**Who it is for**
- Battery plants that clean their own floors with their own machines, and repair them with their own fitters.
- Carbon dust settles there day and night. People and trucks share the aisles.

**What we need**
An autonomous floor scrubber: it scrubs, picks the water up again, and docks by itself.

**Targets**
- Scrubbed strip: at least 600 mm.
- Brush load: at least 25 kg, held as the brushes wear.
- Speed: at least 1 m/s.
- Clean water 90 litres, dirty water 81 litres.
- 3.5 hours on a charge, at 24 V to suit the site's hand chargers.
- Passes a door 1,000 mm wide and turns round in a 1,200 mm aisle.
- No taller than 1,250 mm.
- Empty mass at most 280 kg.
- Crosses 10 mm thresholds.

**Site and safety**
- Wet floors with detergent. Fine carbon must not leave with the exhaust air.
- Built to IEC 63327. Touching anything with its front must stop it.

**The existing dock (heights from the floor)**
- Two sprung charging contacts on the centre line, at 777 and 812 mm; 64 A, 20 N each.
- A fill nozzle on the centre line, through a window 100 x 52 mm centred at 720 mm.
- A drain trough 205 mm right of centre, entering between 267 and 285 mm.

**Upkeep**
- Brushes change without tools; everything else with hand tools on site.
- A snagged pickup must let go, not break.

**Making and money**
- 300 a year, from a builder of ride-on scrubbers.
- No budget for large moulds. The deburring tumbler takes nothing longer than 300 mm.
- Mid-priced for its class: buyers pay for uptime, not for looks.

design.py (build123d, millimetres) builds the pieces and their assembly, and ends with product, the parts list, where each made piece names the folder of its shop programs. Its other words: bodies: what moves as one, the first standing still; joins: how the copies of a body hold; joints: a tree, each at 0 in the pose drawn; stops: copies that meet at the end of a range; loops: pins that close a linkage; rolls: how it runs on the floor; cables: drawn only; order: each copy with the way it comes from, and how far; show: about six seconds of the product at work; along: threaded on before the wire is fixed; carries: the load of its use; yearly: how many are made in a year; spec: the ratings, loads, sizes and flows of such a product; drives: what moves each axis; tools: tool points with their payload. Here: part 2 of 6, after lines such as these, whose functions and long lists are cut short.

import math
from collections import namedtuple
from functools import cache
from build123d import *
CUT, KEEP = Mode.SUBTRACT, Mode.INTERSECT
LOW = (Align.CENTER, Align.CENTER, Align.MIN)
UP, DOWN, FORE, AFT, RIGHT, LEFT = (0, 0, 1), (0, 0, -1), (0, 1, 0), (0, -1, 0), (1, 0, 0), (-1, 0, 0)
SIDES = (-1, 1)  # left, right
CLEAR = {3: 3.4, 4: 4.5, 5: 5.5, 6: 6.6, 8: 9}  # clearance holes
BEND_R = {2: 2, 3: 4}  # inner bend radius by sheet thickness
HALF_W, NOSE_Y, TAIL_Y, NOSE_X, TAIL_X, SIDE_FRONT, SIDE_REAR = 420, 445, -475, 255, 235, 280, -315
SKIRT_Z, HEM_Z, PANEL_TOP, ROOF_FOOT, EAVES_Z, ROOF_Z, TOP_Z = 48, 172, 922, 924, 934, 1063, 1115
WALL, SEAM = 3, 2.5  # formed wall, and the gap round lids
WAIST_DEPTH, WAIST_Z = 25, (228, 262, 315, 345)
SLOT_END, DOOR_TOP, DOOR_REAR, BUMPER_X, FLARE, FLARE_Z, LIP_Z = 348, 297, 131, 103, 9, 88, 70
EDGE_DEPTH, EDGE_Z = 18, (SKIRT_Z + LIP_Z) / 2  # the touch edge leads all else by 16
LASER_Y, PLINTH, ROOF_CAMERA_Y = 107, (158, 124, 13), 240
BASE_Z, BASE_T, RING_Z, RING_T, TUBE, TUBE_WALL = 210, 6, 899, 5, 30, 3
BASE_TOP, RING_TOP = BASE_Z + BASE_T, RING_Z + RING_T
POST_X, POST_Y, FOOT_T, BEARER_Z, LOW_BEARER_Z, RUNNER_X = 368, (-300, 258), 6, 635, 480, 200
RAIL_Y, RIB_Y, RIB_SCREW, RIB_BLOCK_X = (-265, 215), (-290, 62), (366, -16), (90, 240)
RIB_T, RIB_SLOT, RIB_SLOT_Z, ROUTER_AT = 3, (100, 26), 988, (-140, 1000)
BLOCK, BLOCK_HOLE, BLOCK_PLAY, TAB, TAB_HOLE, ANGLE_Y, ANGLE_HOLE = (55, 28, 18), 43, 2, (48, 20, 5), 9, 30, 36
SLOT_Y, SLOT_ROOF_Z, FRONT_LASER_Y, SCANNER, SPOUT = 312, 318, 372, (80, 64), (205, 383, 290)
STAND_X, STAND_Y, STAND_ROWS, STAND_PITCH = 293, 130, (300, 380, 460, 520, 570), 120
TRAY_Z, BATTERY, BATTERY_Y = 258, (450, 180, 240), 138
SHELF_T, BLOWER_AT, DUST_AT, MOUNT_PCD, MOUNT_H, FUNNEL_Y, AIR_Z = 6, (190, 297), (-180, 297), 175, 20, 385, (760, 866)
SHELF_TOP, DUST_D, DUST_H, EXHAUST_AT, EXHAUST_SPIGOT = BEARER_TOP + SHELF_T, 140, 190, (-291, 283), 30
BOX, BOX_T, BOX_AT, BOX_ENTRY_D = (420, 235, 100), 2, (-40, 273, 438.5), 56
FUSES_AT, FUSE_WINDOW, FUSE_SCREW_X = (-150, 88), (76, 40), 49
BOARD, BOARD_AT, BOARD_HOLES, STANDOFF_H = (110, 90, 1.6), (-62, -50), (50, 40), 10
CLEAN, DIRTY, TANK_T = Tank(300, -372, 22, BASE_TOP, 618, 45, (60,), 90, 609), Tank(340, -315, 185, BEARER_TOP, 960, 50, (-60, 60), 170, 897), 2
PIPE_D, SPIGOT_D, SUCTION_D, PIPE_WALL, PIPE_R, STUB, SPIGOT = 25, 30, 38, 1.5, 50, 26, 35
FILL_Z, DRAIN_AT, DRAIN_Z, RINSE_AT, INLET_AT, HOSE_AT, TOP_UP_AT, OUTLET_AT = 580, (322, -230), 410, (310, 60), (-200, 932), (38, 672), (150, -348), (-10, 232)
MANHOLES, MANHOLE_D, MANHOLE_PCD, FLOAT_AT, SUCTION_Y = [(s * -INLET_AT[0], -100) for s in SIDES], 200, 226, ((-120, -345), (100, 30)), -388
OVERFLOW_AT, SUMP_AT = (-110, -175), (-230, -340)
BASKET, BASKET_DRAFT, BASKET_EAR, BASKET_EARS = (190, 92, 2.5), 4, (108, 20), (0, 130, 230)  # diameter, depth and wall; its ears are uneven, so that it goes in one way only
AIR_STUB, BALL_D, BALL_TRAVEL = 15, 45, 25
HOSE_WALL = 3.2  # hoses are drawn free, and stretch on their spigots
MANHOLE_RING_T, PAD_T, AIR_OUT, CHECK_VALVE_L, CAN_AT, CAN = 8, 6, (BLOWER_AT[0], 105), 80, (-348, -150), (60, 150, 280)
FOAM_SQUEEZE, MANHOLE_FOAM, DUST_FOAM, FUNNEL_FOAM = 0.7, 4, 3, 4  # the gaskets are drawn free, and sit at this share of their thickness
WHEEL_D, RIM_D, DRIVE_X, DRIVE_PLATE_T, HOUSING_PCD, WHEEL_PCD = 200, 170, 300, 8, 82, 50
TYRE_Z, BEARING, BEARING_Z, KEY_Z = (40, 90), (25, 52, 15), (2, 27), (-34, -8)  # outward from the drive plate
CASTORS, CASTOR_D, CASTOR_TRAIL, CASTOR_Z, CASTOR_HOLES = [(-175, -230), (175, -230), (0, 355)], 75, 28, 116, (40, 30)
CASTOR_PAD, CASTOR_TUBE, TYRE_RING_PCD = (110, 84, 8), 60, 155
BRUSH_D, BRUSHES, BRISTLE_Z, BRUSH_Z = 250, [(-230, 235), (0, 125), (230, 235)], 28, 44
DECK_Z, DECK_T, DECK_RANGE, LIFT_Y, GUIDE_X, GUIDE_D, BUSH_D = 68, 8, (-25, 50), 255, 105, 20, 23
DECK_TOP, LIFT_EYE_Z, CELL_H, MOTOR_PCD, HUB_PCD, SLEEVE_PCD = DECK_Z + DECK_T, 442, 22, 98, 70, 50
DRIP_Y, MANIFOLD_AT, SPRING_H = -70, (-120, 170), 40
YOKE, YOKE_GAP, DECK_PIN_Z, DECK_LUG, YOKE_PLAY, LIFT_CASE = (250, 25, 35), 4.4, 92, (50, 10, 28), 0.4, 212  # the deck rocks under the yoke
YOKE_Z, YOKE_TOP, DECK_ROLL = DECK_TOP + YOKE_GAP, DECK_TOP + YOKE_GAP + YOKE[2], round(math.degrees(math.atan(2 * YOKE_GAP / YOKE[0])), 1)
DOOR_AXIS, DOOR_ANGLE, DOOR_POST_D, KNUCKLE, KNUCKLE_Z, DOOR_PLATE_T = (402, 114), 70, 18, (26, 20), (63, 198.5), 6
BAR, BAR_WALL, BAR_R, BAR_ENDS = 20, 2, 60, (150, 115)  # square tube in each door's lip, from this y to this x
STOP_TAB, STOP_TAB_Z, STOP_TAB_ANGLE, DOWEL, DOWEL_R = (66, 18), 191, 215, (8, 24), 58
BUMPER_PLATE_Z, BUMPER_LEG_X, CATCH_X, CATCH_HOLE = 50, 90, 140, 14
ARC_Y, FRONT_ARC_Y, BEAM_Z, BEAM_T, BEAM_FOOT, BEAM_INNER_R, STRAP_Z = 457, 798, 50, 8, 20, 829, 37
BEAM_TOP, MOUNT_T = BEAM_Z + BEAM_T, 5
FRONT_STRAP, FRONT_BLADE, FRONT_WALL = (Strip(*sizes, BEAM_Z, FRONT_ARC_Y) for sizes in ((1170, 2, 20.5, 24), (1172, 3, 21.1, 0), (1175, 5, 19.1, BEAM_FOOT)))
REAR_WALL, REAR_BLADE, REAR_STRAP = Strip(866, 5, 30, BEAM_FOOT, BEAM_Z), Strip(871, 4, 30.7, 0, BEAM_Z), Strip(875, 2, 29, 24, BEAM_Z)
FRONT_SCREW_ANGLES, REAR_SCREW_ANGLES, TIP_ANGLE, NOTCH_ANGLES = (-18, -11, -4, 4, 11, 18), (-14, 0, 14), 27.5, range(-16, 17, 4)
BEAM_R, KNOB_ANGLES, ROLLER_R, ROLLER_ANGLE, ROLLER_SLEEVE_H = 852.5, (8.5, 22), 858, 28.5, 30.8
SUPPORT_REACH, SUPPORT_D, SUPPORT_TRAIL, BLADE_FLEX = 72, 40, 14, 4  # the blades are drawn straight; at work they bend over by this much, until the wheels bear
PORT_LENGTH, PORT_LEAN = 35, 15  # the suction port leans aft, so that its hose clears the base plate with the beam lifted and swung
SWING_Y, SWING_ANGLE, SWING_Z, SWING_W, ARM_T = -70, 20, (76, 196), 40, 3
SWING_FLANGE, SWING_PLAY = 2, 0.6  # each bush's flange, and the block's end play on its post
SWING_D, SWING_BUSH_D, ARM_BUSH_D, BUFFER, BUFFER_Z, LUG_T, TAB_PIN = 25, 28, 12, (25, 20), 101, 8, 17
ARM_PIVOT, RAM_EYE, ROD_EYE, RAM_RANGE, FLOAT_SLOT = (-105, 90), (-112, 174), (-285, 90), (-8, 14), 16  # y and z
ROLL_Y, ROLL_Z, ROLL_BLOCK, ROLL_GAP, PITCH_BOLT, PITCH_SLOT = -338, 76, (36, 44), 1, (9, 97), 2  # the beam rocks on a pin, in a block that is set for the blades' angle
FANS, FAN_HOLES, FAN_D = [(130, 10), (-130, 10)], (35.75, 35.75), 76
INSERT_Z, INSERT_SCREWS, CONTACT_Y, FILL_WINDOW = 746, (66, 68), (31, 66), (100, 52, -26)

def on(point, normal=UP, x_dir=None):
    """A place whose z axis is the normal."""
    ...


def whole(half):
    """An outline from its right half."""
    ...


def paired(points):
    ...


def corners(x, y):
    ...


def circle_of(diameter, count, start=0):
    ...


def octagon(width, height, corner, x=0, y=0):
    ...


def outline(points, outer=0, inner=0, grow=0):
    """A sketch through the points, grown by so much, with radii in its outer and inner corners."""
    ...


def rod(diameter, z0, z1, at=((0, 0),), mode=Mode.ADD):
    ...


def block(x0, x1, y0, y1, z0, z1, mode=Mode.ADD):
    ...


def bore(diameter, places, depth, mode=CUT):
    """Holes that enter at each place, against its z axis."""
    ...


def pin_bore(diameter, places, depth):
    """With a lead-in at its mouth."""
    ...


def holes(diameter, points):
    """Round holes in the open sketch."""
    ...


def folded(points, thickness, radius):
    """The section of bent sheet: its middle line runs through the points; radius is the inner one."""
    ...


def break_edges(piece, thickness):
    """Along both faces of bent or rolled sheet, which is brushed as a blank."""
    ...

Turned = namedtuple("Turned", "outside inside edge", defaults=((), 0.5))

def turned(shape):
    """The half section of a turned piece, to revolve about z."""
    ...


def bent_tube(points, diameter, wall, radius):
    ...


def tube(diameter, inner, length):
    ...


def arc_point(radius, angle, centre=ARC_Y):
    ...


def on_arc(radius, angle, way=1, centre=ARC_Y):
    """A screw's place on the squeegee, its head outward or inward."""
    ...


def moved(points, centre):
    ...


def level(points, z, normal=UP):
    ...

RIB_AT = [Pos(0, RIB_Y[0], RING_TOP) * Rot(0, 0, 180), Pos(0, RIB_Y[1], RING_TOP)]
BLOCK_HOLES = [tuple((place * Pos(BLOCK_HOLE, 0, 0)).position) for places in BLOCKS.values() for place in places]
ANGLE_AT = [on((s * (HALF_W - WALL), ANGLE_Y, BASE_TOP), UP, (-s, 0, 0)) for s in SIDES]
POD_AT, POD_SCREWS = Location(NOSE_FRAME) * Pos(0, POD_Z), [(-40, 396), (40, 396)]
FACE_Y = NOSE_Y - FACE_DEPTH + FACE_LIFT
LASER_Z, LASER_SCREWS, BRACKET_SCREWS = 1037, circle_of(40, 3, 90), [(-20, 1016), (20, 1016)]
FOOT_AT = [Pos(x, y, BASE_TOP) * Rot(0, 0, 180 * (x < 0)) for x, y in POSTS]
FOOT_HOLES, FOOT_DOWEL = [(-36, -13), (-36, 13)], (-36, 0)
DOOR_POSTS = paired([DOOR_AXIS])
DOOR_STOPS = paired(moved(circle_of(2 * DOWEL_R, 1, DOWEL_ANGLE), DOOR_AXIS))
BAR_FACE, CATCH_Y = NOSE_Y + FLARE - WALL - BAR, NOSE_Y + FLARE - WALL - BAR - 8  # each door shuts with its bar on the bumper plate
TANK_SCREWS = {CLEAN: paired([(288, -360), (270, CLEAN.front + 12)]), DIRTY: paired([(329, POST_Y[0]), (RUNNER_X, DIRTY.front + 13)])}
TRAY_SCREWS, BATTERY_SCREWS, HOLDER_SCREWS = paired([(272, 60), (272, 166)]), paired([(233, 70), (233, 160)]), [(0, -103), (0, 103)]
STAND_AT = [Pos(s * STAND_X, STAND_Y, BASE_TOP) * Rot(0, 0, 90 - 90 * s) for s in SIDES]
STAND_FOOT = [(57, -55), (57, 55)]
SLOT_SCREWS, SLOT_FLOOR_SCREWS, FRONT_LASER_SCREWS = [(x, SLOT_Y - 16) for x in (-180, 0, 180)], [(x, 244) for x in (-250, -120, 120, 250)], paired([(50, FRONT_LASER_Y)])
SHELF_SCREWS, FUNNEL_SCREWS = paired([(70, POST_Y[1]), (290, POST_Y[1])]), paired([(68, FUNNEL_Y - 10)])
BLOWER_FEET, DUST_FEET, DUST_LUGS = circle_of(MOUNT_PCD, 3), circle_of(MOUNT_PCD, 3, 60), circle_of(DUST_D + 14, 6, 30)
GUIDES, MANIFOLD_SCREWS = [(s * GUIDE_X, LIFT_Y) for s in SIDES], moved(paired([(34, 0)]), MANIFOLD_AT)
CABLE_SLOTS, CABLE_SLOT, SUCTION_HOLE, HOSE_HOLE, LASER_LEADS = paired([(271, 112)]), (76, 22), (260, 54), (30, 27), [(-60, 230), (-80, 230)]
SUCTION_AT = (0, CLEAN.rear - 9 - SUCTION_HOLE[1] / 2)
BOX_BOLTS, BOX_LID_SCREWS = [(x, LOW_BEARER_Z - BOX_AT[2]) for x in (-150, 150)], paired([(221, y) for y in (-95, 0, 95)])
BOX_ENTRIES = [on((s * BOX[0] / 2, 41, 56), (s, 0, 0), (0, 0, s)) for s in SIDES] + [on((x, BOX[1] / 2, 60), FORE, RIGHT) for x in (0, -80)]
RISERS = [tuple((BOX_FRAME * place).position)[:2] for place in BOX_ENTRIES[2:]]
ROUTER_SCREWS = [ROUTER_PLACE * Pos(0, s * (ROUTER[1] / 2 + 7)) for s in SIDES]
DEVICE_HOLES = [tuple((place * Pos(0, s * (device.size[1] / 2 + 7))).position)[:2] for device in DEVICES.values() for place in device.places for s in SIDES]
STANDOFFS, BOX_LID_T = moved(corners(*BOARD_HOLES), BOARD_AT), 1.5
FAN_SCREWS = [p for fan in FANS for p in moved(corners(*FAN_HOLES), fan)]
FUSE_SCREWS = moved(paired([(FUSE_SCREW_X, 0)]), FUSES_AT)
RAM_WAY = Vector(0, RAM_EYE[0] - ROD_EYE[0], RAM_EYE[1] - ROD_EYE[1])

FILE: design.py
RAM_AT, LIFT_AT = on((0, *RAM_EYE), RAM_WAY, RIGHT), Pos(0, LIFT_Y, LIFT_EYE_Z)
ARM_Z, ARM_W = BEAM_TOP + MOUNT_T, SWING_W + 1 + 2 * ARM_T
ROLL_W, ARM_TOP = ARM_W - 2 * ARM_T, ARM_Z + ROLL_GAP + ROLL_BLOCK[1]
BEAM_ROLL, PITCH_BOLTS = round(math.degrees(math.atan(2 * ROLL_GAP / ROLL_W)), 1), [(ROLL_Y + s * PITCH_BOLT[0], PITCH_BOLT[1]) for s in SIDES]
DECK_GRIP = YOKE[1] + YOKE_PLAY + 2 * DECK_LUG[1]
DECK_LUGS, DECK_LUG_HOLES = [(0, LIFT_Y + s * (DECK_GRIP - DECK_LUG[1]) / 2) for s in SIDES], paired([(17, 0)])
LUG_X = CASTORS[1][0] - CASTOR_PAD[0] / 2 - LUG_T
BUFFER_Y = SWING_Y + BUFFER[0] / 2 - (LUG_X - BUFFER[1] - ARM_W / 2 / math.cos(math.radians(SWING_ANGLE))) / math.tan(math.radians(SWING_ANGLE))
BUFFER_AT = [on((s * LUG_X, BUFFER_Y, BUFFER_Z), (s, 0, 0), UP) for s in SIDES]  # the arm's sides meet them
KNOBS = [arc_point(BEAM_R, s * angle) for angle in KNOB_ANGLES for s in SIDES]
ROLLERS = [arc_point(ROLLER_R, s * ROLLER_ANGLE) for s in SIDES]
SUPPORTS = moved(KNOBS[2:], (0, SUPPORT_REACH))
PORT = arc_point(BEAM_R, 0)
ON_PORT = Pos(*PORT, BEAM_TOP) * Rot(PORT_LEAN, 0, 0)
Clinch = namedtuple("Clinch", "hole body height")
CLINCH = {4: Clinch(5.4, 7.9, 2), 5: Clinch(6.4, 8.7, 2), 6: Clinch(8.7, 11, 4)}  # self-clinching nuts


def plan(places):
    return [(place.position.X, place.position.Y) for place in places]


def plate(sketch, thickness, plane=Plane.XY):
    with BuildPart() as piece:
        extrude(plane * sketch, thickness, dir=plane.z_dir)
    return piece.part


def sheet_along_y(points, thickness, y0, y1):
    """Bent sheet whose section lies in x and z."""
    extrude(Plane.XZ.offset(-y0) * folded(points, thickness, BEND_R[thickness]), y1 - y0, dir=FORE)


def sheet_along_x(points, thickness, x0, x1):
    """Bent sheet whose section lies in y and z."""
    extrude(Plane.YZ.offset(x0) * folded(points, thickness, BEND_R[thickness]), x1 - x0, dir=RIGHT)


# ======================================================================== Welded base and upper frame
def make_base_plate():
    with BuildSketch() as blank:
        add(outline(whole([(244, -447), (402, -311), (402, 277), (251, 428)]), outer=10))
        with Locations(*DOOR_POSTS):
            Circle(KNUCKLE[0] / 2)
        holes(DOOR_POST.outside[-1][0] + 0.2, DOOR_POSTS)
        holes(DOWEL[0], DOOR_STOPS + plan(foot * Pos(*FOOT_DOWEL) for foot in FOOT_AT[::2]))
        holes(PIPE_D + 9, [OVERFLOW_AT, SUMP_AT])
        holes(SUCTION_D + 0.2, [EXHAUST_AT])
        holes(100, BRUSHES)
        holes(36.5, GUIDES)
        holes(44, [(0, LIFT_Y)])
        with Locations(*CABLE_SLOTS):
            SlotOverall(*CABLE_SLOT, rotation=90, mode=CUT)
        holes(20.2, [(0, SWING_Y)])
        with Locations(SUCTION_AT):
            SlotOverall(*SUCTION_HOLE, mode=CUT)
        holes(6, plan(foot * Pos(*p) for foot in FOOT_AT for p in FOOT_HOLES))
        holes(6, TANK_SCREWS[CLEAN] + TRAY_SCREWS + plan(stand * Pos(*p) for stand in STAND_AT for p in STAND_FOOT))
        holes(5, plan(place * Pos(ANGLE_HOLE, 0) for place in ANGLE_AT) + moved(HOLDER_SCREWS, CAN_AT))
        holes(5, SLOT_SCREWS + FRONT_LASER_SCREWS + [p for guide in GUIDES for p in moved(circle_of(SLEEVE_PCD, 3, 30), guide)] + [p[:2] for p in BLOCK_HOLES if p[2] < BASE_TOP])
    return plate(blank.sketch, BASE_T)


def box_tube(width, height, length, nuts=()):
    """Along z, with holes for rivet nuts through one wall."""
    with BuildPart() as piece:
        with BuildSketch():
            RectangleRounded(width, height, TUBE_WALL + 1)
            RectangleRounded(width - 2 * TUBE_WALL, height - 2 * TUBE_WALL, 1, mode=CUT)
        extrude(amount=length)
        for place in nuts:
            bore(RIVET_NUT_D, [place], TUBE_WALL)
    return piece.part


SPAN, RUNNER_LENGTH, POST_LENGTH = 2 * POST_X - TUBE, POST_Y[1] - POST_Y[0] - TUBE, RING_Z - BASE_TOP - FOOT_T
Section, RIVET_NUT_D = namedtuple("Section", "width height length nuts", defaults=((),)), 9


def bearer(xs):
    return Section(TUBE, TUBE, SPAN, tuple(on((0, TUBE / 2, SPAN / 2 + x), FORE) for x in xs))


RAIL, CASTOR_POST, POST = Section(30, 40, RAIL_Y[1] - RAIL_Y[0]), Section(CASTOR_TUBE, CASTOR_TUBE, BASE_Z - CASTOR_Z - CASTOR_PAD[2]), Section(TUBE, TUBE, POST_LENGTH)
FRONT_BEARER, REAR_BEARER = bearer(x for x, _ in SHELF_SCREWS), bearer(x for x, y in TANK_SCREWS[DIRTY] if y == POST_Y[0])
LOW_BEARER = bearer(BOX_AT[0] - x for x, _ in BOX_BOLTS)
RUNNER = Section(TUBE, TUBE, RUNNER_LENGTH, (on((0, TUBE / 2, TANK_SCREWS[DIRTY][1][1] - POST_Y[0] - TUBE / 2), FORE),))


def make_rail():
    return box_tube(*RAIL)


def make_castor_post():
    return box_tube(*CASTOR_POST)


def make_post():
    return box_tube(*POST)


def make_front_bearer():
    return box_tube(*FRONT_BEARER)


def make_rear_bearer():
    return box_tube(*REAR_BEARER)


def make_low_bearer():
    return box_tube(*LOW_BEARER)


def make_runner():
    return box_tube(*RUNNER)


def make_drive_plate():
    top = BASE_Z - WHEEL_D / 2
    with BuildSketch() as blank:
        add(outline([(top, -95), (top, 95), (-25, 52), (-52, 25), (-52, -25), (-25, -52)], outer=4))
        holes(BEARING[1] + 0.4, [(0, 0)])
        holes(CLEAR[6], circle_of(HOUSING_PCD, 4, 45))
    return plate(blank.sketch, DRIVE_PLATE_T)


def make_castor_pad():
    with BuildSketch() as blank:
        RectangleRounded(*CASTOR_PAD[:2], 6)
        holes(8, corners(*CASTOR_HOLES))
        holes(10, [(0, 0)])  # vents the post
    return plate(blank.sketch, CASTOR_PAD[2])


def make_gusset():
    """Spreads a castor's knock over the base plate."""
    return plate(outline([(0, 0), (130, 0), (130, 8), (8, 60), (0, 60)]), 6)


def make_swing_plate():
    """Stiffens the base plate round the swing post."""
    with BuildSketch() as blank:
        RectangleRounded(64, 200, 20)
        holes(SWING_POST.outside[1][0] + 0.4, [(0, 0)])
    return plate(blank.sketch, 10)


def make_stop_lug():
    with BuildSketch() as blank:
        add(outline([(-13, -18), (CASTOR_Z + CASTOR_PAD[2] - BUFFER_Z, -18), (CASTOR_Z + CASTOR_PAD[2] - BUFFER_Z, 18), (-13, 18)], outer=3))
        holes(6, [(0, 0)])
    return plate(blank.sketch, LUG_T)


def make_foot():
    with BuildSketch() as blank:
        add(outline([(-50, -26), (20, -20), (20, 20), (-50, 26)], outer=4))
        holes(CLEAR[6], FOOT_HOLES)
        holes(DOWEL[0] + 0.2, [FOOT_DOWEL])
        holes(8.5, [(0, 0)])  # vents the post
    return plate(blank.sketch, FOOT_T)


def make_top_ring():
    with BuildSketch() as blank:
        add(outline(whole([(231, -458), (405, -308), (405, 274), (249, 430)]), outer=10))
        add(outline(whole([(215, -412), (350, -290), (350, 262), (232, 380)]), outer=10), mode=CUT)
        holes(5, POD_SCREWS + plan(rib * Pos(*p) for rib in RIB_AT for p in paired([RIB_SCREW])) + [p[:2] for p in BLOCK_HOLES if RING_Z - 1 < p[2] < RING_TOP + 1])
    return plate(blank.sketch, RING_T)


def make_lift_lug():
    top = LOW_BEARER_Z - TUBE / 2 - LIFT_EYE_Z
    with BuildSketch() as blank:
        add(outline([(-13, -14), (13, -14), (13, top), (-13, top)], outer=2))
        holes(10.3, [(0, 0)])
    return plate(blank.sketch, 6)


def make_bumper_plate():
    """Backs the touch edge, and each door's bar on its shoulders; it keeps clear of the castor."""
    front = NOSE_Y + FLARE - WALL
    with BuildSketch() as blank:
        add(outline(whole([(50, 426), (78, 398), (78, 375), (102, 375), (165, 410), (165, BAR_FACE), (98, BAR_FACE), (98, front - 10), (88, front)]), outer=2, inner=3))
        holes(4, paired([(CATCH_X + s * CATCH_HOLE, CATCH_Y) for s in SIDES]))
    return plate(blank.sketch, DOOR_PLATE_T)


def make_bumper_leg():
    """From the bumper plate up to the base plate: y and z."""
    foot = BUMPER_PLATE_Z + DOOR_PLATE_T
    return plate(outline([(380, foot), (440, foot), (426, BASE_Z), (340, BASE_Z)]), DOOR_PLATE_T)


# ======================================================================== Hinges of the skirt doors
DOOR_POST = Turned([(DOOR_POST_D - 0.03, KNUCKLE_Z[0] - 1.2, 200), (KNUCKLE[0], 200, BASE_Z), (14, BASE_Z, BASE_TOP - 3)])  # plug-welded below the plate's top


def lip_line(depth, ends):
    """Along the right door's lip, so far behind its face: from the side, round the cheek, to the nose."""
    x, y = HALF_W + FLARE - depth, NOSE_Y + FLARE - depth
    cheek = HALF_W + SIDE_FRONT + (FLARE - depth) * math.sqrt(2)
    return [(x, ends[0], EDGE_Z), (x, cheek - x, EDGE_Z), (cheek - y, y, EDGE_Z), (ends[1], y, EDGE_Z)]


BAR_LINE = lip_line(WALL + BAR / 2, BAR_ENDS)


def make_door_post():
    with BuildPart() as post:
        revolve(turned(DOOR_POST), Axis.Z)
        bore(8, [on((0, 0, DOOR_POST.outside[0][1]), DOWN)], 16)
    return post.part


def make_door_knuckle():
    return tube(*KNUCKLE, KNUCKLE_Z[1] - KNUCKLE_Z[0])


def make_door_arm():
    """A swan neck, which goes round the side panel's edge as the door opens."""
    with BuildSketch() as blank:
        add(outline([(0, 0), (0, -19), (-12, -19), (-32, 16), (-32, 46), (2, 110), (19, 110), (19, 36), (-7, 27), (-7, 0)], outer=2, inner=2))
        holes(KNUCKLE[0], [(0, 0)])
    return plate(blank.sketch, DOOR_PLATE_T)


def make_stop_tab():
    length, width = STOP_TAB
    with BuildSketch() as blank:
        Rectangle(length, width, align=(Align.MIN, Align.CENTER))
        holes(KNUCKLE[0], [(0, 0)])
    return plate(blank.sketch, DOOR_PLATE_T)


def make_door_bar():
    """Takes a knock on the door's lip to the hinge and the bumper plate."""
    with BuildLine() as route:
        FilletPolyline(*BAR_LINE, radius=BAR_R)
    with BuildPart() as bar:
        with BuildSketch(Plane(BAR_LINE[0], x_dir=RIGHT, z_dir=FORE)):
            RectangleRounded(BAR, BAR, BAR_WALL + 1)
            RectangleRounded(BAR - 2 * BAR_WALL, BAR - 2 * BAR_WALL, 1, mode=CUT)
        sweep(path=route.wire())
    return bar.part


# ======================================================================== Brackets of bent sheet
def make_roof_rib():
    """An arch over the recovery tank."""
    height, block_z, middle = 141, ROOF_Z - WALL - BLOCK_HOLE - RING_TOP, RIB_T / 2
    arch = DIRTY.x + 6, DIRTY.top + 3 - RING_TOP
    with BuildPart() as rib:
        sheet_along_x([(-30, middle), (-middle, middle), (-middle, height)], RIB_T, -385, 385)
        extrude(Plane.XZ * outline(whole([(385, -1), (385, 42), (280, height)])), 40, both=True, mode=KEEP)
        extrude(Plane.XZ * outline(whole([(arch[0], -20), arch]), outer=2), 40, both=True, mode=CUT)
        with BuildSketch(Plane.XZ):
            with Locations((0, RIB_SLOT_Z - RING_TOP)):
                SlotOverall(*RIB_SLOT)  # for the leads to the tail
        extrude(amount=5, both=True, mode=CUT)
        bore(CLEAR[5], level(paired([RIB_SCREW]), RIB_T), RIB_T)
        bore(CLINCH[5].hole, [on((x, 0, z), FORE) for x, z in paired([(x, block_z) for x in RIB_BLOCK_X]) + moved(BRACKET_SCREWS, (0, -RING_TOP))], RIB_T)
        bore(CLINCH[4].hole, [RIB_AT[1].inverse() * place for place in ROUTER_SCREWS], RIB_T)
    return rib.part


def make_laser_bracket():
    """From the rib's face, at the laser's foot."""
    with BuildPart() as bracket:
        sheet_along_x([(1.5, -31), (1.5, -1.5), (78, -1.5)], 3, -35, 35)
        bore(CLEAR[4], level(moved(LASER_SCREWS, (0, LASER_Y - RIB_Y[1])), 0), 3)
        bore(14, level([(0, LASER_Y - RIB_Y[1])], 0), 3)
        bore(CLEAR[5], [on((x, 3, z - LASER_Z), FORE) for x, z in BRACKET_SCREWS], 3)
    return bracket.part


def make_battery_tray():
    top = TRAY_Z - BASE_TOP
    with BuildPart() as tray:
        sheet_along_y(whole([(-285, 1.5), (-249.5, 1.5), (-249.5, top - 1.5)]), 3, 48, 182)
        for x, y in CABLE_SLOTS:
            block(x - 30, x + 30, y - CABLE_SLOT[0] / 2 - 3, y + CABLE_SLOT[0] / 2 + 3, 0, 14, CUT)
        bore(CLEAR[6], level(TRAY_SCREWS, 3), 3)
        bore(CLINCH[6].hole, level(BATTERY_SCREWS, top), 3)
    return tray.part


def make_can_holder():
    """The detergent can stands in its window, behind the left hatch."""
    foot, top = HOLDER_SCREWS[1][1], 106
    with BuildPart() as holder:
        sheet_along_x(whole([(-foot - 9, 1), (14 - foot, 1), (14 - foot, top)]), 2, -38, 38)
        extrude(Plane.XY.offset(top - 1) * outline(corners(CAN[0] / 2, CAN[1] / 2), outer=10, grow=0.6), 2, dir=UP, mode=CUT)
        bore(CLEAR[5], level(HOLDER_SCREWS, 2), 2)
    return holder.part


def make_panel_angle():
    """Holds the foot of a side panel; its screw is reached through the hatch."""
    with BuildPart() as angle:
        sheet_along_y([(1, -30), (1, 1), (ANGLE_HOLE + 12, 1)], 2, -20, 20)
        bore(5 + 2 * BLOCK_PLAY, level([(ANGLE_HOLE, 0)], 2), 2)
    return angle.part


def make_side_stand():
    with BuildPart() as stand:
        sheet_along_y([(-1.5, STAND_ROWS[-1] + 30 - BASE_TOP), (-1.5, 1.5), (72, 1.5)], 3, -75, 75)
        bore(CLEAR[6], level(STAND_FOOT, 3), 3)
        bore(26, [on((0, s * HOSE_HOLE[0], HOSE_HOLE[1]), RIGHT) for s in SIDES], 3)
        bore(CLINCH[5].hole, [on((0, s * STAND_PITCH / 2, z - BASE_TOP), RIGHT) for z in STAND_ROWS for s in SIDES], 3)
    return stand.part


def slot_plan(rear):
    return outline(whole([(336, rear), (336, SLOT_Y + 8), (243, 413)]))


def make_slot_wall():
    """Back wall and ceiling of the laser slot."""
    top = SLOT_ROOF_Z - BASE_TOP + 1.5
    with BuildPart() as wall:
        sheet_along_x([(SLOT_Y - 26, 1.5), (SLOT_Y - 1.5, 1.5), (SLOT_Y - 1.5, top), (413, top)], 3, -336, 336)
        extrude(slot_plan(SLOT_Y - 26), 110, dir=UP, mode=KEEP)
        for side in SIDES:  # the exhaust passes behind the wall
            block(side * 245, side * 340, SLOT_Y - 30, SLOT_Y, 0, 10, CUT)
        with BuildSketch(Plane.XY.offset(top - 2)):
            with Locations((SPOUT[0], SPOUT[1] + 30)):
                SlotOverall(90, PIPE_D + 5, rotation=90)
        extrude(amount=4, mode=CUT)
        bore(CLEAR[5], level(SLOT_SCREWS, 3), 3)
        bore(CLINCH[5].hole, [on((x, SLOT_Y, z - BASE_TOP), FORE) for x, z in SLOT_FLOOR_SCREWS], 3)
        bore(9, [on((x, SLOT_Y, z - BASE_TOP), FORE) for x, z in LASER_LEADS], 3)
    return wall.part


def make_slot_floor(brushed=True):
    top = WAIST_Z[1] - BASE_TOP - 2
    with BuildPart() as floor:
        sheet_along_x([(SLOT_Y + 1, top - 22), (SLOT_Y + 1, top), (413, top)], 2, -336, 336)
        extrude(slot_plan(SLOT_Y), 60, dir=UP, mode=KEEP)
        if brushed:
            break_edges(floor, 2)
        bore(SCANNER[1] + 2, level([(0, FRONT_LASER_Y)], top + 1), 2)
        bore(CLEAR[5], [on((x, SLOT_Y + 2, z - BASE_TOP), FORE) for x, z in SLOT_FLOOR_SCREWS], 2)
    return floor.part


def make_shelf():
    with BuildSketch() as blank:
        add(outline(whole([(305, 209), (305, 335), (222, 418)]), outer=6))
        holes(CLEAR[6], SHELF_SCREWS)
        holes(6, moved(BLOWER_FEET, BLOWER_AT))
        holes(5, moved(DUST_FEET, DUST_AT) + FUNNEL_SCREWS)
        holes(PIPE_D + 3, [(0, FUNNEL_Y)])
        holes(BOX_ENTRY_D, RISERS)
        holes(SUCTION_D + 12, [DUST_AT])  # for the exhaust hose
    return plate(blank.sketch, SHELF_T)


def make_electronics_box():
    x, y, depth, t = BOX[0] / 2 - 1, BOX[1] / 2 - 1, BOX[2], BOX_T
    with BuildPart() as box:
        sheet_along_y([(-x - 21, depth - 1), (-x, depth - 1), (-x, 1), (x, 1), (x, depth - 1), (x + 21, depth - 1)], t, 4 - y, y - 4)
        sheet_along_x([(-y, depth), (-y, 1), (y, 1), (y, depth)], t, 4 - x, x - 4)
        bore(BOX_ENTRY_D, BOX_ENTRIES, t)
        bore(CLEAR[6], level(BOX_BOLTS, t), t)
        bore(CLINCH[4].hole, level(DEVICE_HOLES, t) + level(BOX_LID_SCREWS, depth), t)
        bore(4.2, level(STANDOFFS, t), t)
    return box.part


def make_box_lid():
    with BuildSketch() as blank:
        RectangleRounded(BOX[0] + 40, BOX[1], 4)
        holes(CLEAR[4], BOX_LID_SCREWS)
        holes(FAN_D, FANS)
        add(outline(moved(corners(FUSE_WINDOW[0] / 2, FUSE_WINDOW[1] / 2), FUSES_AT), outer=4), mode=CUT)
        holes(CLINCH[4].hole, FAN_SCREWS + FUSE_SCREWS)
    return plate(blank.sketch, BOX_LID_T)


def make_fuse_cover():
    """The fuses are changed through the front, with the dark panel off."""
    with BuildSketch() as blank:
        RectangleRounded(2 * FUSE_SCREW_X + 18, FUSE_WINDOW[1] + 12, 4)
        holes(CLEAR[4], paired([(FUSE_SCREW_X, 0)]))
    return plate(blank.sketch, 3)


def make_io_board():
    with BuildSketch() as blank:
        Rectangle(*BOARD[:2])
        holes(3.2, corners(*BOARD_HOLES))
    return plate(blank.sketch, BOARD[2])


# ======================================================================== Tanks, pipes and air
def tank_height(tank):
    return tank.top - tank.floor - 2 * TANK_T


def tank_floor(tank, openings=()):
    with BuildSketch() as blank:
        add(outline(whole([(tank.x + 6, tank.rear - 6), (tank.x + 6, tank.front + 22)]), outer=4))
        holes(CLEAR[6], TANK_SCREWS[tank])
        for diameter, at in openings:
            holes(diameter, [at])
    return plate(blank.sketch, TANK_T)


def tank_top(tank, openings, float_at):
    with BuildSketch() as blank:
        add(outline(whole([(tank.x - tank.corner, tank.rear), (tank.x, tank.rear + tank.corner), (tank.x, tank.front)]), outer=4, grow=3))
        for diameter, at in (*openings, (30, float_at)):
            holes(diameter, [at])
    return plate(blank.sketch, TANK_T)


def tank_wrap(tank, openings):
    """Both sides, the cut corners and the back, in one strip."""
    x, rear, corner = tank.x - TANK_T / 2, tank.rear + TANK_T / 2, tank.corner - 0.6
    right = [(x - corner, rear), (x, rear + corner), (x, tank.front + 3)]
    with BuildPart() as wrap:
        extrude(folded(whole(right[::-1]), TANK_T, TANK_T), tank_height(tank), dir=UP)
        for diameter, (px, py, pz), normal in openings:
            bore(diameter, [on((px, py, pz - tank.floor - TANK_T), normal)], TANK_T)
    return wrap.part


def tank_front(tank, openings=()):
    with BuildSketch() as blank:
        Rectangle(2 * (tank.x - TANK_T), tank_height(tank), align=(Align.CENTER, Align.MIN))
        for diameter, x, z in openings:
            holes(diameter, [(x, z - tank.floor - TANK_T)])
    return plate(blank.sketch, TANK_T)


def tank_baffle(tank):
    """Stiffens the tank and calms the water; its corners are open for water and air, and the recovery tank's windows for a hand."""
    length = tank.front - tank.rear - 2 * TANK_T
    with BuildSketch() as blank:
        add(outline(octagon(length, tank_height(tank), 50, length / 2, tank_height(tank) / 2)))
        holes(tank.window, [(length * share, tank_height(tank) / 2) for share in (0.28, 0.72)])
    return plate(blank.sketch, TANK_T)


PIPE_BORE, SPIGOT_BORE, FLOAT_SCREWS, MANHOLE_KNOBS = PIPE_D - 2 * PIPE_WALL, SPIGOT_D - 2 * PIPE_WALL, paired([(20, 0)]), circle_of(MANHOLE_PCD, 3, 90)


def make_clean_tank_floor():
    return tank_floor(CLEAN, [(PIPE_D + 0.2, OVERFLOW_AT), (PIPE_BORE, SUMP_AT)])


def make_clean_tank_wrap():
    return tank_wrap(CLEAN, [(8.1, (-CLEAN.x, *OUTLET_AT), LEFT)])


def make_clean_tank_front():
    return tank_front(CLEAN, [(PIPE_BORE, 0, FILL_Z)])


def make_clean_tank_baffle():
    return tank_baffle(CLEAN)


def make_clean_tank_top():
    return tank_top(CLEAN, [(SPIGOT_BORE, TOP_UP_AT)], FLOAT_AT[0])


def make_recovery_tank_floor():
    return tank_floor(DIRTY, [(PIPE_BORE, DRAIN_AT), (12.2, RINSE_AT)])


def make_recovery_tank_wrap():
    return tank_wrap(DIRTY, [(SPIGOT_BORE, (HOSE_AT[0], DIRTY.rear, HOSE_AT[1]), AFT), (SUCTION_D + 0.2, (INLET_AT[0], DIRTY.rear, INLET_AT[1]), AFT)])


def make_recovery_tank_front():
    return tank_front(DIRTY)


def make_recovery_tank_baffle():
    return tank_baffle(DIRTY)


def make_recovery_tank_top():
    return tank_top(DIRTY, [*((MANHOLE_D, at) for at in MANHOLES), (SPIGOT_D + 0.2, AIR_OUT)], FLOAT_AT[1])


def make_float_pad():
    """Welded on all round, so that the tank's top closes its threads."""
    with BuildSketch() as blank:
        RectangleRounded(60, 46, 8)
        holes(29, [(0, 0)])
        holes(4, FLOAT_SCREWS)
    return plate(blank.sketch, PAD_T)


def manhole_disc(opening, thickness, knob_hole=CLEAR[5]):
    with BuildSketch() as blank:
        Circle(MANHOLE_D / 2 + 25)
        holes(knob_hole, MANHOLE_KNOBS)
        if opening:
            holes(opening, [(0, 0)])
    return plate(blank.sketch, thickness)


def make_manhole_ring():
    """Notched for the basket's ears."""
    reach, width = BASKET_EAR
    with BuildPart() as ring:
        add(manhole_disc(MANHOLE_D, MANHOLE_RING_T, 5))
        for angle in BASKET_EARS:
            Box(reach + 1, width + 1, MANHOLE_RING_T, rotation=(0, 0, angle), align=(Align.MIN, Align.CENTER, Align.MIN), mode=CUT)
    return ring.part


def make_manhole_gasket():
    return manhole_disc(MANHOLE_D, MANHOLE_FOAM)


def make_manhole_lid():
    return manhole_disc(0, 8)


def basket_cone(inset):
    diameter, depth, wall = BASKET
    radius, height = diameter / 2 - inset, depth + wall - inset
    with BuildPart() as cone:
        with Locations((0, 0, inset - depth)):
            Cone(radius - height * math.tan(math.radians(BASKET_DRAFT)), radius, height, align=LOW)
        fillet(cone.edges().sort_by(Axis.Z)[0], 2 * wall - inset)
    return cone.part


def make_debris_basket():
    """Hangs by its ears in the left manhole. The inlet blows in through its notch; the far wall stops the jet, and the water leaves through the slots."""
    (diameter, depth, wall), (reach, width) = BASKET, BASKET_EAR
    sill, outside, inside = INLET_AT[1] - DIRTY.top - SUCTION_D / 2 - 3, basket_cone(0), basket_cone(wall)
    with BuildPart() as basket:
        add(outside)
        for angle in BASKET_EARS:
            Box(reach, width, wall, rotation=(0, 0, angle), align=(Align.MIN, Align.CENTER, Align.MIN))
        add(inside, mode=CUT)
        for y in range(-72, 73, 8):
            half = math.sqrt((diameter / 2 - 15) ** 2 - y ** 2)
            for side in SIDES:
                block(side * 6, side * half, y - 1.5, y + 1.5, -depth, wall - depth, CUT)
        extrude(Plane.XZ * outline(whole([(SUCTION_D / 2 + 5, sill), (SUCTION_D / 2 + 10, 20)]), outer=8), diameter, dir=AFT, mode=CUT)
    return basket.part


def make_overflow_pipe():
    """Lets the air out as the tank fills, and spills under the robot."""
    return tube(PIPE_D, PIPE_BORE, CLEAN.level - BASE_Z + 10)


def make_exhaust_spigot():
    return tube(SUCTION_D, SUCTION_D - 2 * PIPE_WALL, EXHAUST_SPIGOT)


def make_pipe_stub():
    return tube(PIPE_D, PIPE_BORE, STUB)


def make_hose_spigot():
    return tube(SPIGOT_D, SPIGOT_BORE, SPIGOT)


def make_outlet_nipple():
    return tube(8, 6, 25 + TANK_T)


def make_suction_port():
    """Its foot is sawn on the slant."""
    with BuildPart() as port:
        rod(SUCTION_D, -SUCTION_D, PORT_LENGTH)
        rod(SUCTION_D - 2 * PIPE_WALL, -SUCTION_D, PORT_LENGTH, mode=CUT)
        split(bisect_by=Plane.XY.rotated((-PORT_LEAN, 0, 0)))
    return port.part


Pipe = namedtuple("Pipe", "points diameter wall radius")
VALVE_REACH, VALVE_AXIS = 35, (DRAIN_Z - STAND_ROWS[1], DRAIN_AT[0] - STAND_X)  # from the drain valve's middle to each pipe's end; its bore from its foot
SOCKET_DEPTH, FILL_CHAMFER = 15, 0.8
FILL_PIPE = Pipe([(0, FUNNEL_Y, SHELF_TOP + 15), (0, FUNNEL_Y, FILL_Z), (0, CLEAN.front + STUB + CHECK_VALVE_L - 2 * SOCKET_DEPTH, FILL_Z)], PIPE_D, PIPE_WALL, PIPE_R)
DRAIN_PIPE = Pipe([(*DRAIN_AT, DIRTY.floor - STUB - 1), (*DRAIN_AT, 555), (DRAIN_AT[0], -20, DRAIN_Z), (DRAIN_AT[0], STAND_Y - VALVE_REACH, DRAIN_Z)], PIPE_D, PIPE_WALL, PIPE_R)
DRAIN_SPOUT = Pipe([(DRAIN_AT[0], STAND_Y + VALVE_REACH, DRAIN_Z), (DRAIN_AT[0], SPOUT[1] - DRAIN_AT[0] + SPOUT[0], DRAIN_Z), (*SPOUT[:2], DRAIN_Z), SPOUT], PIPE_D, PIPE_WALL, PIPE_R)
RINSE_PIPE = Pipe([(*RINSE_AT, DIRTY.floor - 25), (*RINSE_AT, DIRTY.top - 30), (RINSE_AT[0] - 80, RINSE_AT[1], DIRTY.top - 30)], 12, 1, 25)
SUCTION_ELBOW = Pipe([(INLET_AT[0], MANHOLES[0][1] - MANHOLE_D / 2, INLET_AT[1]), (INLET_AT[0], SUCTION_Y, INLET_AT[1]), (INLET_AT[0], SUCTION_Y, 790)], SUCTION_D, PIPE_WALL, 70)
AIR_PIPE = Pipe([(*AIR_OUT, DIRTY.top - TANK_T - AIR_STUB), (*AIR_OUT, 1028), (*BLOWER_AT, 1028), (*BLOWER_AT, AIR_Z[1] + 30)], SPIGOT_D, PIPE_WALL, PIPE_R)
EXHAUST_Z, EXHAUST_X = SHELF_TOP - EXHAUST_SPIGOT - 45, -325
EXHAUST_HOSE = Pipe([(*DUST_AT, SHELF_TOP - EXHAUST_SPIGOT + 20), (*DUST_AT, EXHAUST_Z), (EXHAUST_X, DUST_AT[1], EXHAUST_Z), (EXHAUST_X, DUST_AT[1], 410), (*EXHAUST_AT, 345), (*EXHAUST_AT, BASE_Z + EXHAUST_SPIGOT - 20)],
                    SUCTION_D + 6, HOSE_WALL, 45)


def make_air_pipe():
    """Its end in the tank carries the ball float."""
    return bent_tube(*AIR_PIPE)


def make_fill_pipe():
    """Its ends are chamfered, to enter the funnel's O-ring."""
    with BuildPart() as pipe:
        add(bent_tube(*FILL_PIPE))
        chamfer([end.outer_wire().edge() for end in pipe.faces().filter_by(GeomType.PLANE)], FILL_CHAMFER)
    return pipe.part


def make_drain_pipe():
    return bent_tube(*DRAIN_PIPE)


def make_drain_spout():
    """Its valve opens only at the dock, whose trough reaches into the laser slot under it."""
    return bent_tube(*DRAIN_SPOUT)


def make_rinse_pipe():
    return bent_tube(*RINSE_PIPE)


def make_suction_elbow():
    return bent_tube(*SUCTION_ELBOW)


FUNNEL_MOUTH, FUNNEL_FRONT, O_RING, O_RING_Z = (57, 32, 6), FACE_Y - FUNNEL_FOAM * FOAM_SQUEEZE - FUNNEL_Y, 2.5, 8  # half width, half height and rim
FUNNEL_MOUTH_AT = on((0, FUNNEL_FRONT, INSERT_Z + FILL_WINDOW[2] - SHELF_TOP), FORE, LEFT)

def make_funnel():
    """A closed hood behind the fill window: what the pipe doesn't take runs back out of the window."""
    (x, half, rim), middle, rear, wall = FUNNEL_MOUTH, FUNNEL_MOUTH_AT.position.Z, -23, 3
    plan_of = lambda grow: outline([(-x - grow, rear + wall - grow), (x + grow, rear + wall - grow), (x + grow, FUNNEL_FRONT - wall + grow), (-x - grow, FUNNEL_FRONT - wall + grow)], outer=1 + grow)
    sill = middle - half - wall
    with BuildPart() as funnel:
        extrude(outline([(-77, -20), (77, -20), (77, 0), (-77, 0)], outer=6), 4)
        rod(PIPE_D + 12, 0, 16)
        loft([Plane.XY.offset(14) * outline(corners(19, 19), outer=14), Plane.XY.offset(sill - 2) * plan_of(wall)])
        extrude(Plane.XY.offset(sill - 2) * plan_of(wall), 2 * (half + wall) + 2, dir=UP)
        extrude(Plane(FUNNEL_MOUTH_AT) * outline(corners(x + rim, half + rim), outer=4), -wall, dir=FORE)
        loft([Plane.XY.offset(18) * outline(corners(12, 12), outer=10), Plane.XY.offset(sill) * plan_of(0)], mode=CUT)
        extrude(Plane.XY.offset(sill) * plan_of(0), 2 * half + wall, dir=UP, mode=CUT)
        block(-x, x, 0, FUNNEL_FRONT, middle - half, middle + half, CUT)
        rod(PIPE_D + 0.6, 0, 15, mode=CUT)
        rod(PIPE_D + 1.6 * O_RING, O_RING_Z - 1.7, O_RING_Z + 1.7, mode=CUT)  # squeezes the O-ring by a fifth
        rod(PIPE_BORE, 15, 19, mode=CUT)
        rod(CLEAR[5], 0, 4, moved(FUNNEL_SCREWS, (0, -FUNNEL_Y)), CUT)
    return funnel.part


def make_funnel_gasket():
    x, half, rim = FUNNEL_MOUTH
    with BuildSketch() as blank:
        add(outline(corners(x + rim, half + rim), outer=4))
        add(outline(corners(x, half)), mode=CUT)
    return plate(blank.sketch, FUNNEL_FOAM)


DUST_SHELL = (1.5, 3, DUST_H - 4)  # wall, from and to


def make_dust_floor():
    """The filtered air leaves through its middle."""
    with BuildSketch() as blank:
        Circle(DUST_D / 2 + 4)
        for foot in DUST_FEET:
            SlotCenterPoint((0, 0), foot, 18)
        holes(CLEAR[5], DUST_FEET)
        holes(SUCTION_D - 2 * PIPE_WALL, [(0, 0)])
    return plate(blank.sketch, DUST_SHELL[1])


def make_dust_collar():
    """Centres the cartridge."""
    return tube(48, 45, 12)


def make_dust_shell():
    wall, z0, z1 = DUST_SHELL
    with BuildPart() as shell:
        add(tube(DUST_D, DUST_D - 2 * wall, z1 - z0))
        bore(SPIGOT_D + 0.4, [on((DUST_D / 2, 0, AIR_Z[0] - SHELF_TOP - z0), RIGHT)], 10)
    return shell.part


def dust_disc(opening, lug_hole, thickness):
    with BuildSketch() as blank:
        Circle(DUST_D / 2 + 13)
        holes(lug_hole, DUST_LUGS)
        if opening:
            holes(opening, [(0, 0)])
    return plate(blank.sketch, thickness)


def make_dust_flange():
    return dust_disc(DUST_D - 6, 4, DUST_H - DUST_SHELL[2])


def make_dust_gasket():
    return dust_disc(DUST_D - 6, CLEAR[4], DUST_FOAM)


def make_dust_lid():
    return dust_disc(0, CLEAR[4], 3)


# ======================================================================== Drive wheels; z runs outward from the drive plate
HOUSING = Turned([(96, 0, 10), (64, 10, 53)], [(BEARING[1], 0, 42), (42, 42, 53)])  # seats of two 6205 bearings and a 30 x 42 x 7 seal
AXLE = Turned([(18, -38, -2.5), (25, -2.5, 0.7), (23.9, 0.7, 2), (25, 2, 42), (30, 42, 57), (70, 57, 67), (29.95, 67, 73)])  # groove to DIN 471
RIM_FACE = TYRE_Z[1] - 0.2  # short of the tyre's band, so that the ring clamps the band against the shoulder
RIM = Turned([(RIM_D + 4, TYRE_Z[0] - 3, TYRE_Z[0]), (RIM_D, TYRE_Z[0], RIM_FACE)], [(140, TYRE_Z[0] - 3, 67), (30, 67, 77), (140, 77, RIM_FACE)], 1)
OUTER_SPACER, INNER_SPACER = Turned([(51.8, 0, 10)], [(45, 0, 10)], 0.3), Turned([(31, 0, 10)], [(25.1, 0, 10)], 0.3)
KEY_W, KEY_SEAT_X, RIM_WINDOWS = 6, 5.5, circle_of(104, 6)


def make_axle_housing():
    with BuildPart() as housing:
        revolve(turned(HOUSING), Axis.Z)
        rod(CLEAR[6], 0, 10, circle_of(HOUSING_PCD, 4, 45), CUT)
    return housing.part


def key_shape(mode):
    """A parallel key to DIN 6885."""
    with BuildSketch(Plane((KEY_SEAT_X, 0, sum(KEY_Z) / 2), x_dir=UP, z_dir=RIGHT)) as seat:
        SlotOverall(KEY_Z[1] - KEY_Z[0], KEY_W)
    extrude(seat.sketch, KEY_W, dir=RIGHT, mode=mode)


def make_axle():
    with BuildPart() as axle:
        revolve(turned(AXLE), Axis.Z)
        key_shape(CUT)
        rod(8, 57, 67, circle_of(WHEEL_PCD, 4, 45), CUT)
    return axle.part


def make_wheel_rim():
    with BuildPart() as rim:
        revolve(turned(RIM), Axis.Z)
        rod(CLEAR[8], 67, 77, circle_of(WHEEL_PCD, 4, 45), CUT)
        rod(24, 67, 77, RIM_WINDOWS, CUT)
        rod(5, RIM_FACE - 11, RIM_FACE, circle_of(TYRE_RING_PCD, 6), CUT)
    return rim.part


def make_tyre_ring():
    with BuildSketch() as blank:
        Circle(RIM_D / 2 + 2)
        holes(140, [(0, 0)])
        holes(CLEAR[5], circle_of(TYRE_RING_PCD, 6))
    return plate(blank.sketch, 3)


def revolved(shape):
    with BuildPart() as piece:
        revolve(turned(shape), Axis.Z)
    return piece.part


def make_outer_spacer():
    return revolved(OUTER_SPACER)


def make_inner_spacer():
    return revolved(INNER_SPACER)


# ======================================================================== Brush deck
HUB = Turned([((26, 40), -10, -2), (40, -2, 0), (96, 0, 12), (36, 12, 22)], [(17, -10, 22)])  # z from the brush's top; the cone finds a brush that lies 7 aside
SLEEVE = Turned([(36, -30, 0), (62, 0, 8), (36, 8, 76)], [(BUSH_D, -30, 76)])
YOKE_BORE = 14
GUIDE_POST = Turned([(YOKE_BORE - 0.03, 1 - YOKE[2], 0), (GUIDE_D, 0, 205)], edge=1)
HUB_KEYWAY, MAGNETS, DRIVE_PINS, PIN_PROUD = (5, 10.8), circle_of(HUB_PCD, 3, 60), circle_of(HUB_PCD, 3), 6


def make_deck_plate():
    with BuildSketch() as blank:
        add(outline(whole([(0, 8), (50, 8), (255, 118), (350, 180), (350, 290), (285, 352), (175, 352), (120, 281), (0, 281)]), outer=30, inner=20))
        holes(50.5, BRUSHES)
        holes(6, [p for brush in BRUSHES for p in moved(circle_of(MOTOR_PCD, 4, 45), brush)])
        holes(30, GUIDES)  # for the heads of the posts' screws
        holes(CLEAR[5], [p for lug in DECK_LUGS for p in moved(DECK_LUG_HOLES, lug)])
        holes(8, moved(BRUSHES, (0, DRIP_Y)))  # solution drips into each brush's trough
        holes(5, MANIFOLD_SCREWS)
    return plate(blank.sketch, DECK_T)


def make_brush_hub():
    with BuildPart() as hub:
        revolve(turned(HUB), Axis.Z)
        block(0, HUB_KEYWAY[1], -HUB_KEYWAY[0] / 2, HUB_KEYWAY[0] / 2, -10, 22, CUT)
        rod(20.1, 0, 5, MAGNETS, CUT)
        rod(8, 0, 12, DRIVE_PINS, CUT)
    return hub.part


def make_guide_sleeve():
    with BuildPart() as sleeve:
        revolve(turned(SLEEVE), Axis.Z)
        rod(CLEAR[5], 0, 8, circle_of(SLEEVE_PCD, 3, 30), CUT)
    return sleeve.part


def make_guide_post():
    with BuildPart() as post:
        revolve(turned(GUIDE_POST), Axis.Z)
        bore(8, [on((0, 0, GUIDE_POST.outside[0][1]), DOWN)], 16)
    return post.part


def make_deck_yoke():
    """Takes the deck's load on the middle line, so that the posts slide freely whichever brush bears."""
    with BuildPart() as yoke:
        Box(*YOKE, align=LOW)
        pin_bore(YOKE_BORE, level(paired([(GUIDE_X, 0)]), YOKE[2]), YOKE[2])
        pin_bore(10.2, [on((0, YOKE[1] / 2, DECK_PIN_Z - YOKE_Z), FORE)], YOKE[1])
        rod(8, YOKE[2] - 12, YOKE[2], mode=CUT)
    return yoke.part


def make_deck_lug():
    with BuildPart() as lug:
        Box(*DECK_LUG, align=LOW)
        pin_bore(10.1, [on((0, DECK_LUG[1] / 2, DECK_PIN_Z - DECK_TOP), FORE)], DECK_LUG[1])
        rod(5, 0, 14, DECK_LUG_HOLES, CUT)
    return lug.part


# ======================================================================== Squeegee
SWING_POST = Turned([(SWING_D - 0.05, SWING_Z[0] - SWING_FLANGE - SWING_PLAY, SWING_Z[1] + SWING_FLANGE), (40, SWING_Z[1] + SWING_FLANGE, BASE_Z), (20, BASE_Z, BASE_TOP - 3)])  # plug-welded below the plate's top
ROLLER = Turned([(76, 0, 12), (64, 12, 22)], [(12.2, 0, 22)], 2)
ROLLER_SLEEVE = Turned([(20, 0, ROLLER_SLEEVE_H - 22.4), (12, ROLLER_SLEEVE_H - 22.4, ROLLER_SLEEVE_H)], [(8.5, 0, ROLLER_SLEEVE_H)], 0.3)
SWING_BLOCK_Y, EYE_SLOT = (-55, 20), (21, 158, -24)  # from the swing axis; width, floor and end of the slot for the actuator's eye


def make_swing_post():
    with BuildPart() as post:
        revolve(turned(SWING_POST), Axis.Z)
        bore(8, [on((0, 0, SWING_POST.outside[0][1]), DOWN)], 16)
    return post.part


def make_swing_block():
    with BuildPart() as swing:
        block(-SWING_W / 2, SWING_W / 2, *SWING_BLOCK_Y, *SWING_Z)
        rod(SWING_BUSH_D, *SWING_Z, mode=CUT)
        extrude(Plane.XY.offset(EYE_SLOT[1]) * outline(whole([(EYE_SLOT[0] / 2, -70), (EYE_SLOT[0] / 2, EYE_SLOT[2])]), outer=6), 50, dir=UP, mode=CUT)
        pin_bore(10.2, [on((SWING_W / 2, y - SWING_Y, z), RIGHT) for y, z in (ARM_PIVOT, RAM_EYE)], SWING_W)
    return swing.part


def make_squeegee_arm():
    """A channel. At work the actuator's pin stands in the middle of its slots, and the beam floats 30 mm up and down; the rear slots set the blades' angle by 6 degrees either way."""
    x, rear = (ARM_W - ARM_T) / 2, ROLL_Y - ROLL_BLOCK[0] / 2 - 2
    with BuildPart() as arm:
        sheet_along_y([(-x, ARM_TOP - ARM_Z), (-x, ARM_T / 2), (x, ARM_T / 2), (x, ARM_TOP - ARM_Z)], ARM_T, rear, -88)
        block(-ARM_W, ARM_W, rear, ROLL_Y + 32, 0, 10, CUT)  # room for the beam to rock
        bore(ARM_BUSH_D, [on((ARM_W / 2, ARM_PIVOT[0], ARM_PIVOT[1] - ARM_Z), RIGHT)], ARM_W)
        with BuildSketch(Plane.YZ):
            eye, (slot, pivot) = Vector(ROD_EYE[0], ROD_EYE[1] - ARM_Z), moved(PITCH_BOLTS, (0, -ARM_Z))
            SlotCenterPoint(eye - Vector(RAM_WAY.Y, RAM_WAY.Z).normalized() * FLOAT_SLOT / 2, eye, 10.3)
            SlotCenterPoint(slot, (slot[0], slot[1] + PITCH_SLOT), CLEAR[6])
            with Locations(pivot):
                Circle(CLEAR[6] / 2)
        extrude(amount=ARM_W, both=True, mode=CUT)
    return arm.part


def make_roll_block():
    """Its lower edges stop the beam's rocking."""
    with BuildPart() as piece:
        Box(ROLL_W, *ROLL_BLOCK, align=LOW)
        pin_bore(10.1, [on((0, ROLL_BLOCK[0] / 2, ROLL_Z - ARM_Z - ROLL_GAP), FORE)], ROLL_BLOCK[0])
        bore(CLEAR[6], [on((ROLL_W / 2, y - ROLL_Y, z - ARM_Z - ROLL_GAP), RIGHT) for y, z in PITCH_BOLTS], ROLL_W)
    return piece.part


def make_roll_lug():
    with BuildSketch() as blank:
        add(outline(whole([(15, ARM_Z - ROLL_Z), (15, 4), (7, 12)])))
        holes(10.3, [(0, 0)])
    return plate(blank.sketch, MOUNT_T)


def make_mount_plate():
    """Its slots are open to the rear, so that a snagged beam pulls out."""
    with BuildSketch() as blank:
        add(outline(whole([(24, -310), (62, -364), (150, -360), (152, -398), (40, -412)]), outer=4, inner=10))
        for (x, y), width in ((KNOBS[0], CLEAR[8]), (KNOBS[1], CLEAR[8]), (PORT, SUCTION_D + 8)):
            SlotCenterPoint((x, y - 30), (x, y), width, mode=CUT)
    return plate(blank.sketch, MOUNT_T)


def sector(r0, r1, a0, a1, centre=ARC_Y):
    with BuildSketch() as sketch:
        with BuildLine():
            arcs = [ThreePointArc(*(arc_point(r, a, centre) for a in (a0, (a0 + a1) / 2, a1))) for r in (r0, r1)]
            for end in (0, 1):
                Line(arcs[0] @ end, arcs[1] @ end)
        make_face()
    return sketch.sketch


def rolled(strip, hole, angles, notches=(), brushed=False):
    with BuildPart() as piece:
        extrude(Plane.XY.offset(strip.z0) * sector(strip.radius, strip.radius + strip.thickness, -strip.angle, strip.angle, strip.centre), strip.z1 - strip.z0, dir=UP)
        if brushed:
            break_edges(piece, strip.thickness)
        bore(hole, [on_arc(strip.radius + strip.thickness + 1, angle, centre=strip.centre) for angle in angles], strip.thickness + 2)
        for angle in notches:
            with Locations(on_arc(strip.radius, angle, centre=strip.centre) * Pos(-STRAP_Z, 0, 0)):
                Box(2 * NOTCH[1], NOTCH[0], 12, mode=CUT)
    return piece.part


NOTCH, REAR_HOLES = (6, 8), (-TIP_ANGLE, *REAR_SCREW_ANGLES, TIP_ANGLE)


def make_front_wall():
    return rolled(FRONT_WALL, 5, FRONT_SCREW_ANGLES)


def make_rear_wall():
    return rolled(REAR_WALL, 5, REAR_HOLES)


def make_front_blade():
    """The notches let the water in between the blades."""
    return rolled(FRONT_BLADE, 6, FRONT_SCREW_ANGLES, NOTCH_ANGLES)


def make_rear_blade():
    return rolled(REAR_BLADE, 6, REAR_HOLES)


def make_front_strap():
    return rolled(FRONT_STRAP, 6, FRONT_SCREW_ANGLES, brushed=True)


def make_rear_strap():
    return rolled(REAR_STRAP, 6, REAR_HOLES, brushed=True)


def make_beam_top():
    with BuildSketch() as blank:
        add(sector(BEAM_INNER_R, REAR_STRAP.radius + REAR_STRAP.thickness, -REAR_WALL.angle, REAR_WALL.angle))
        fillet(blank.vertices(), 2)
        with Locations(PORT):
            SlotOverall(34, 26, mode=CUT)
        holes(5, moved(KNOBS[2:], (0, TAB_PIN)))
        holes(8, KNOBS + ROLLERS)
    return plate(blank.sketch, BEAM_T)
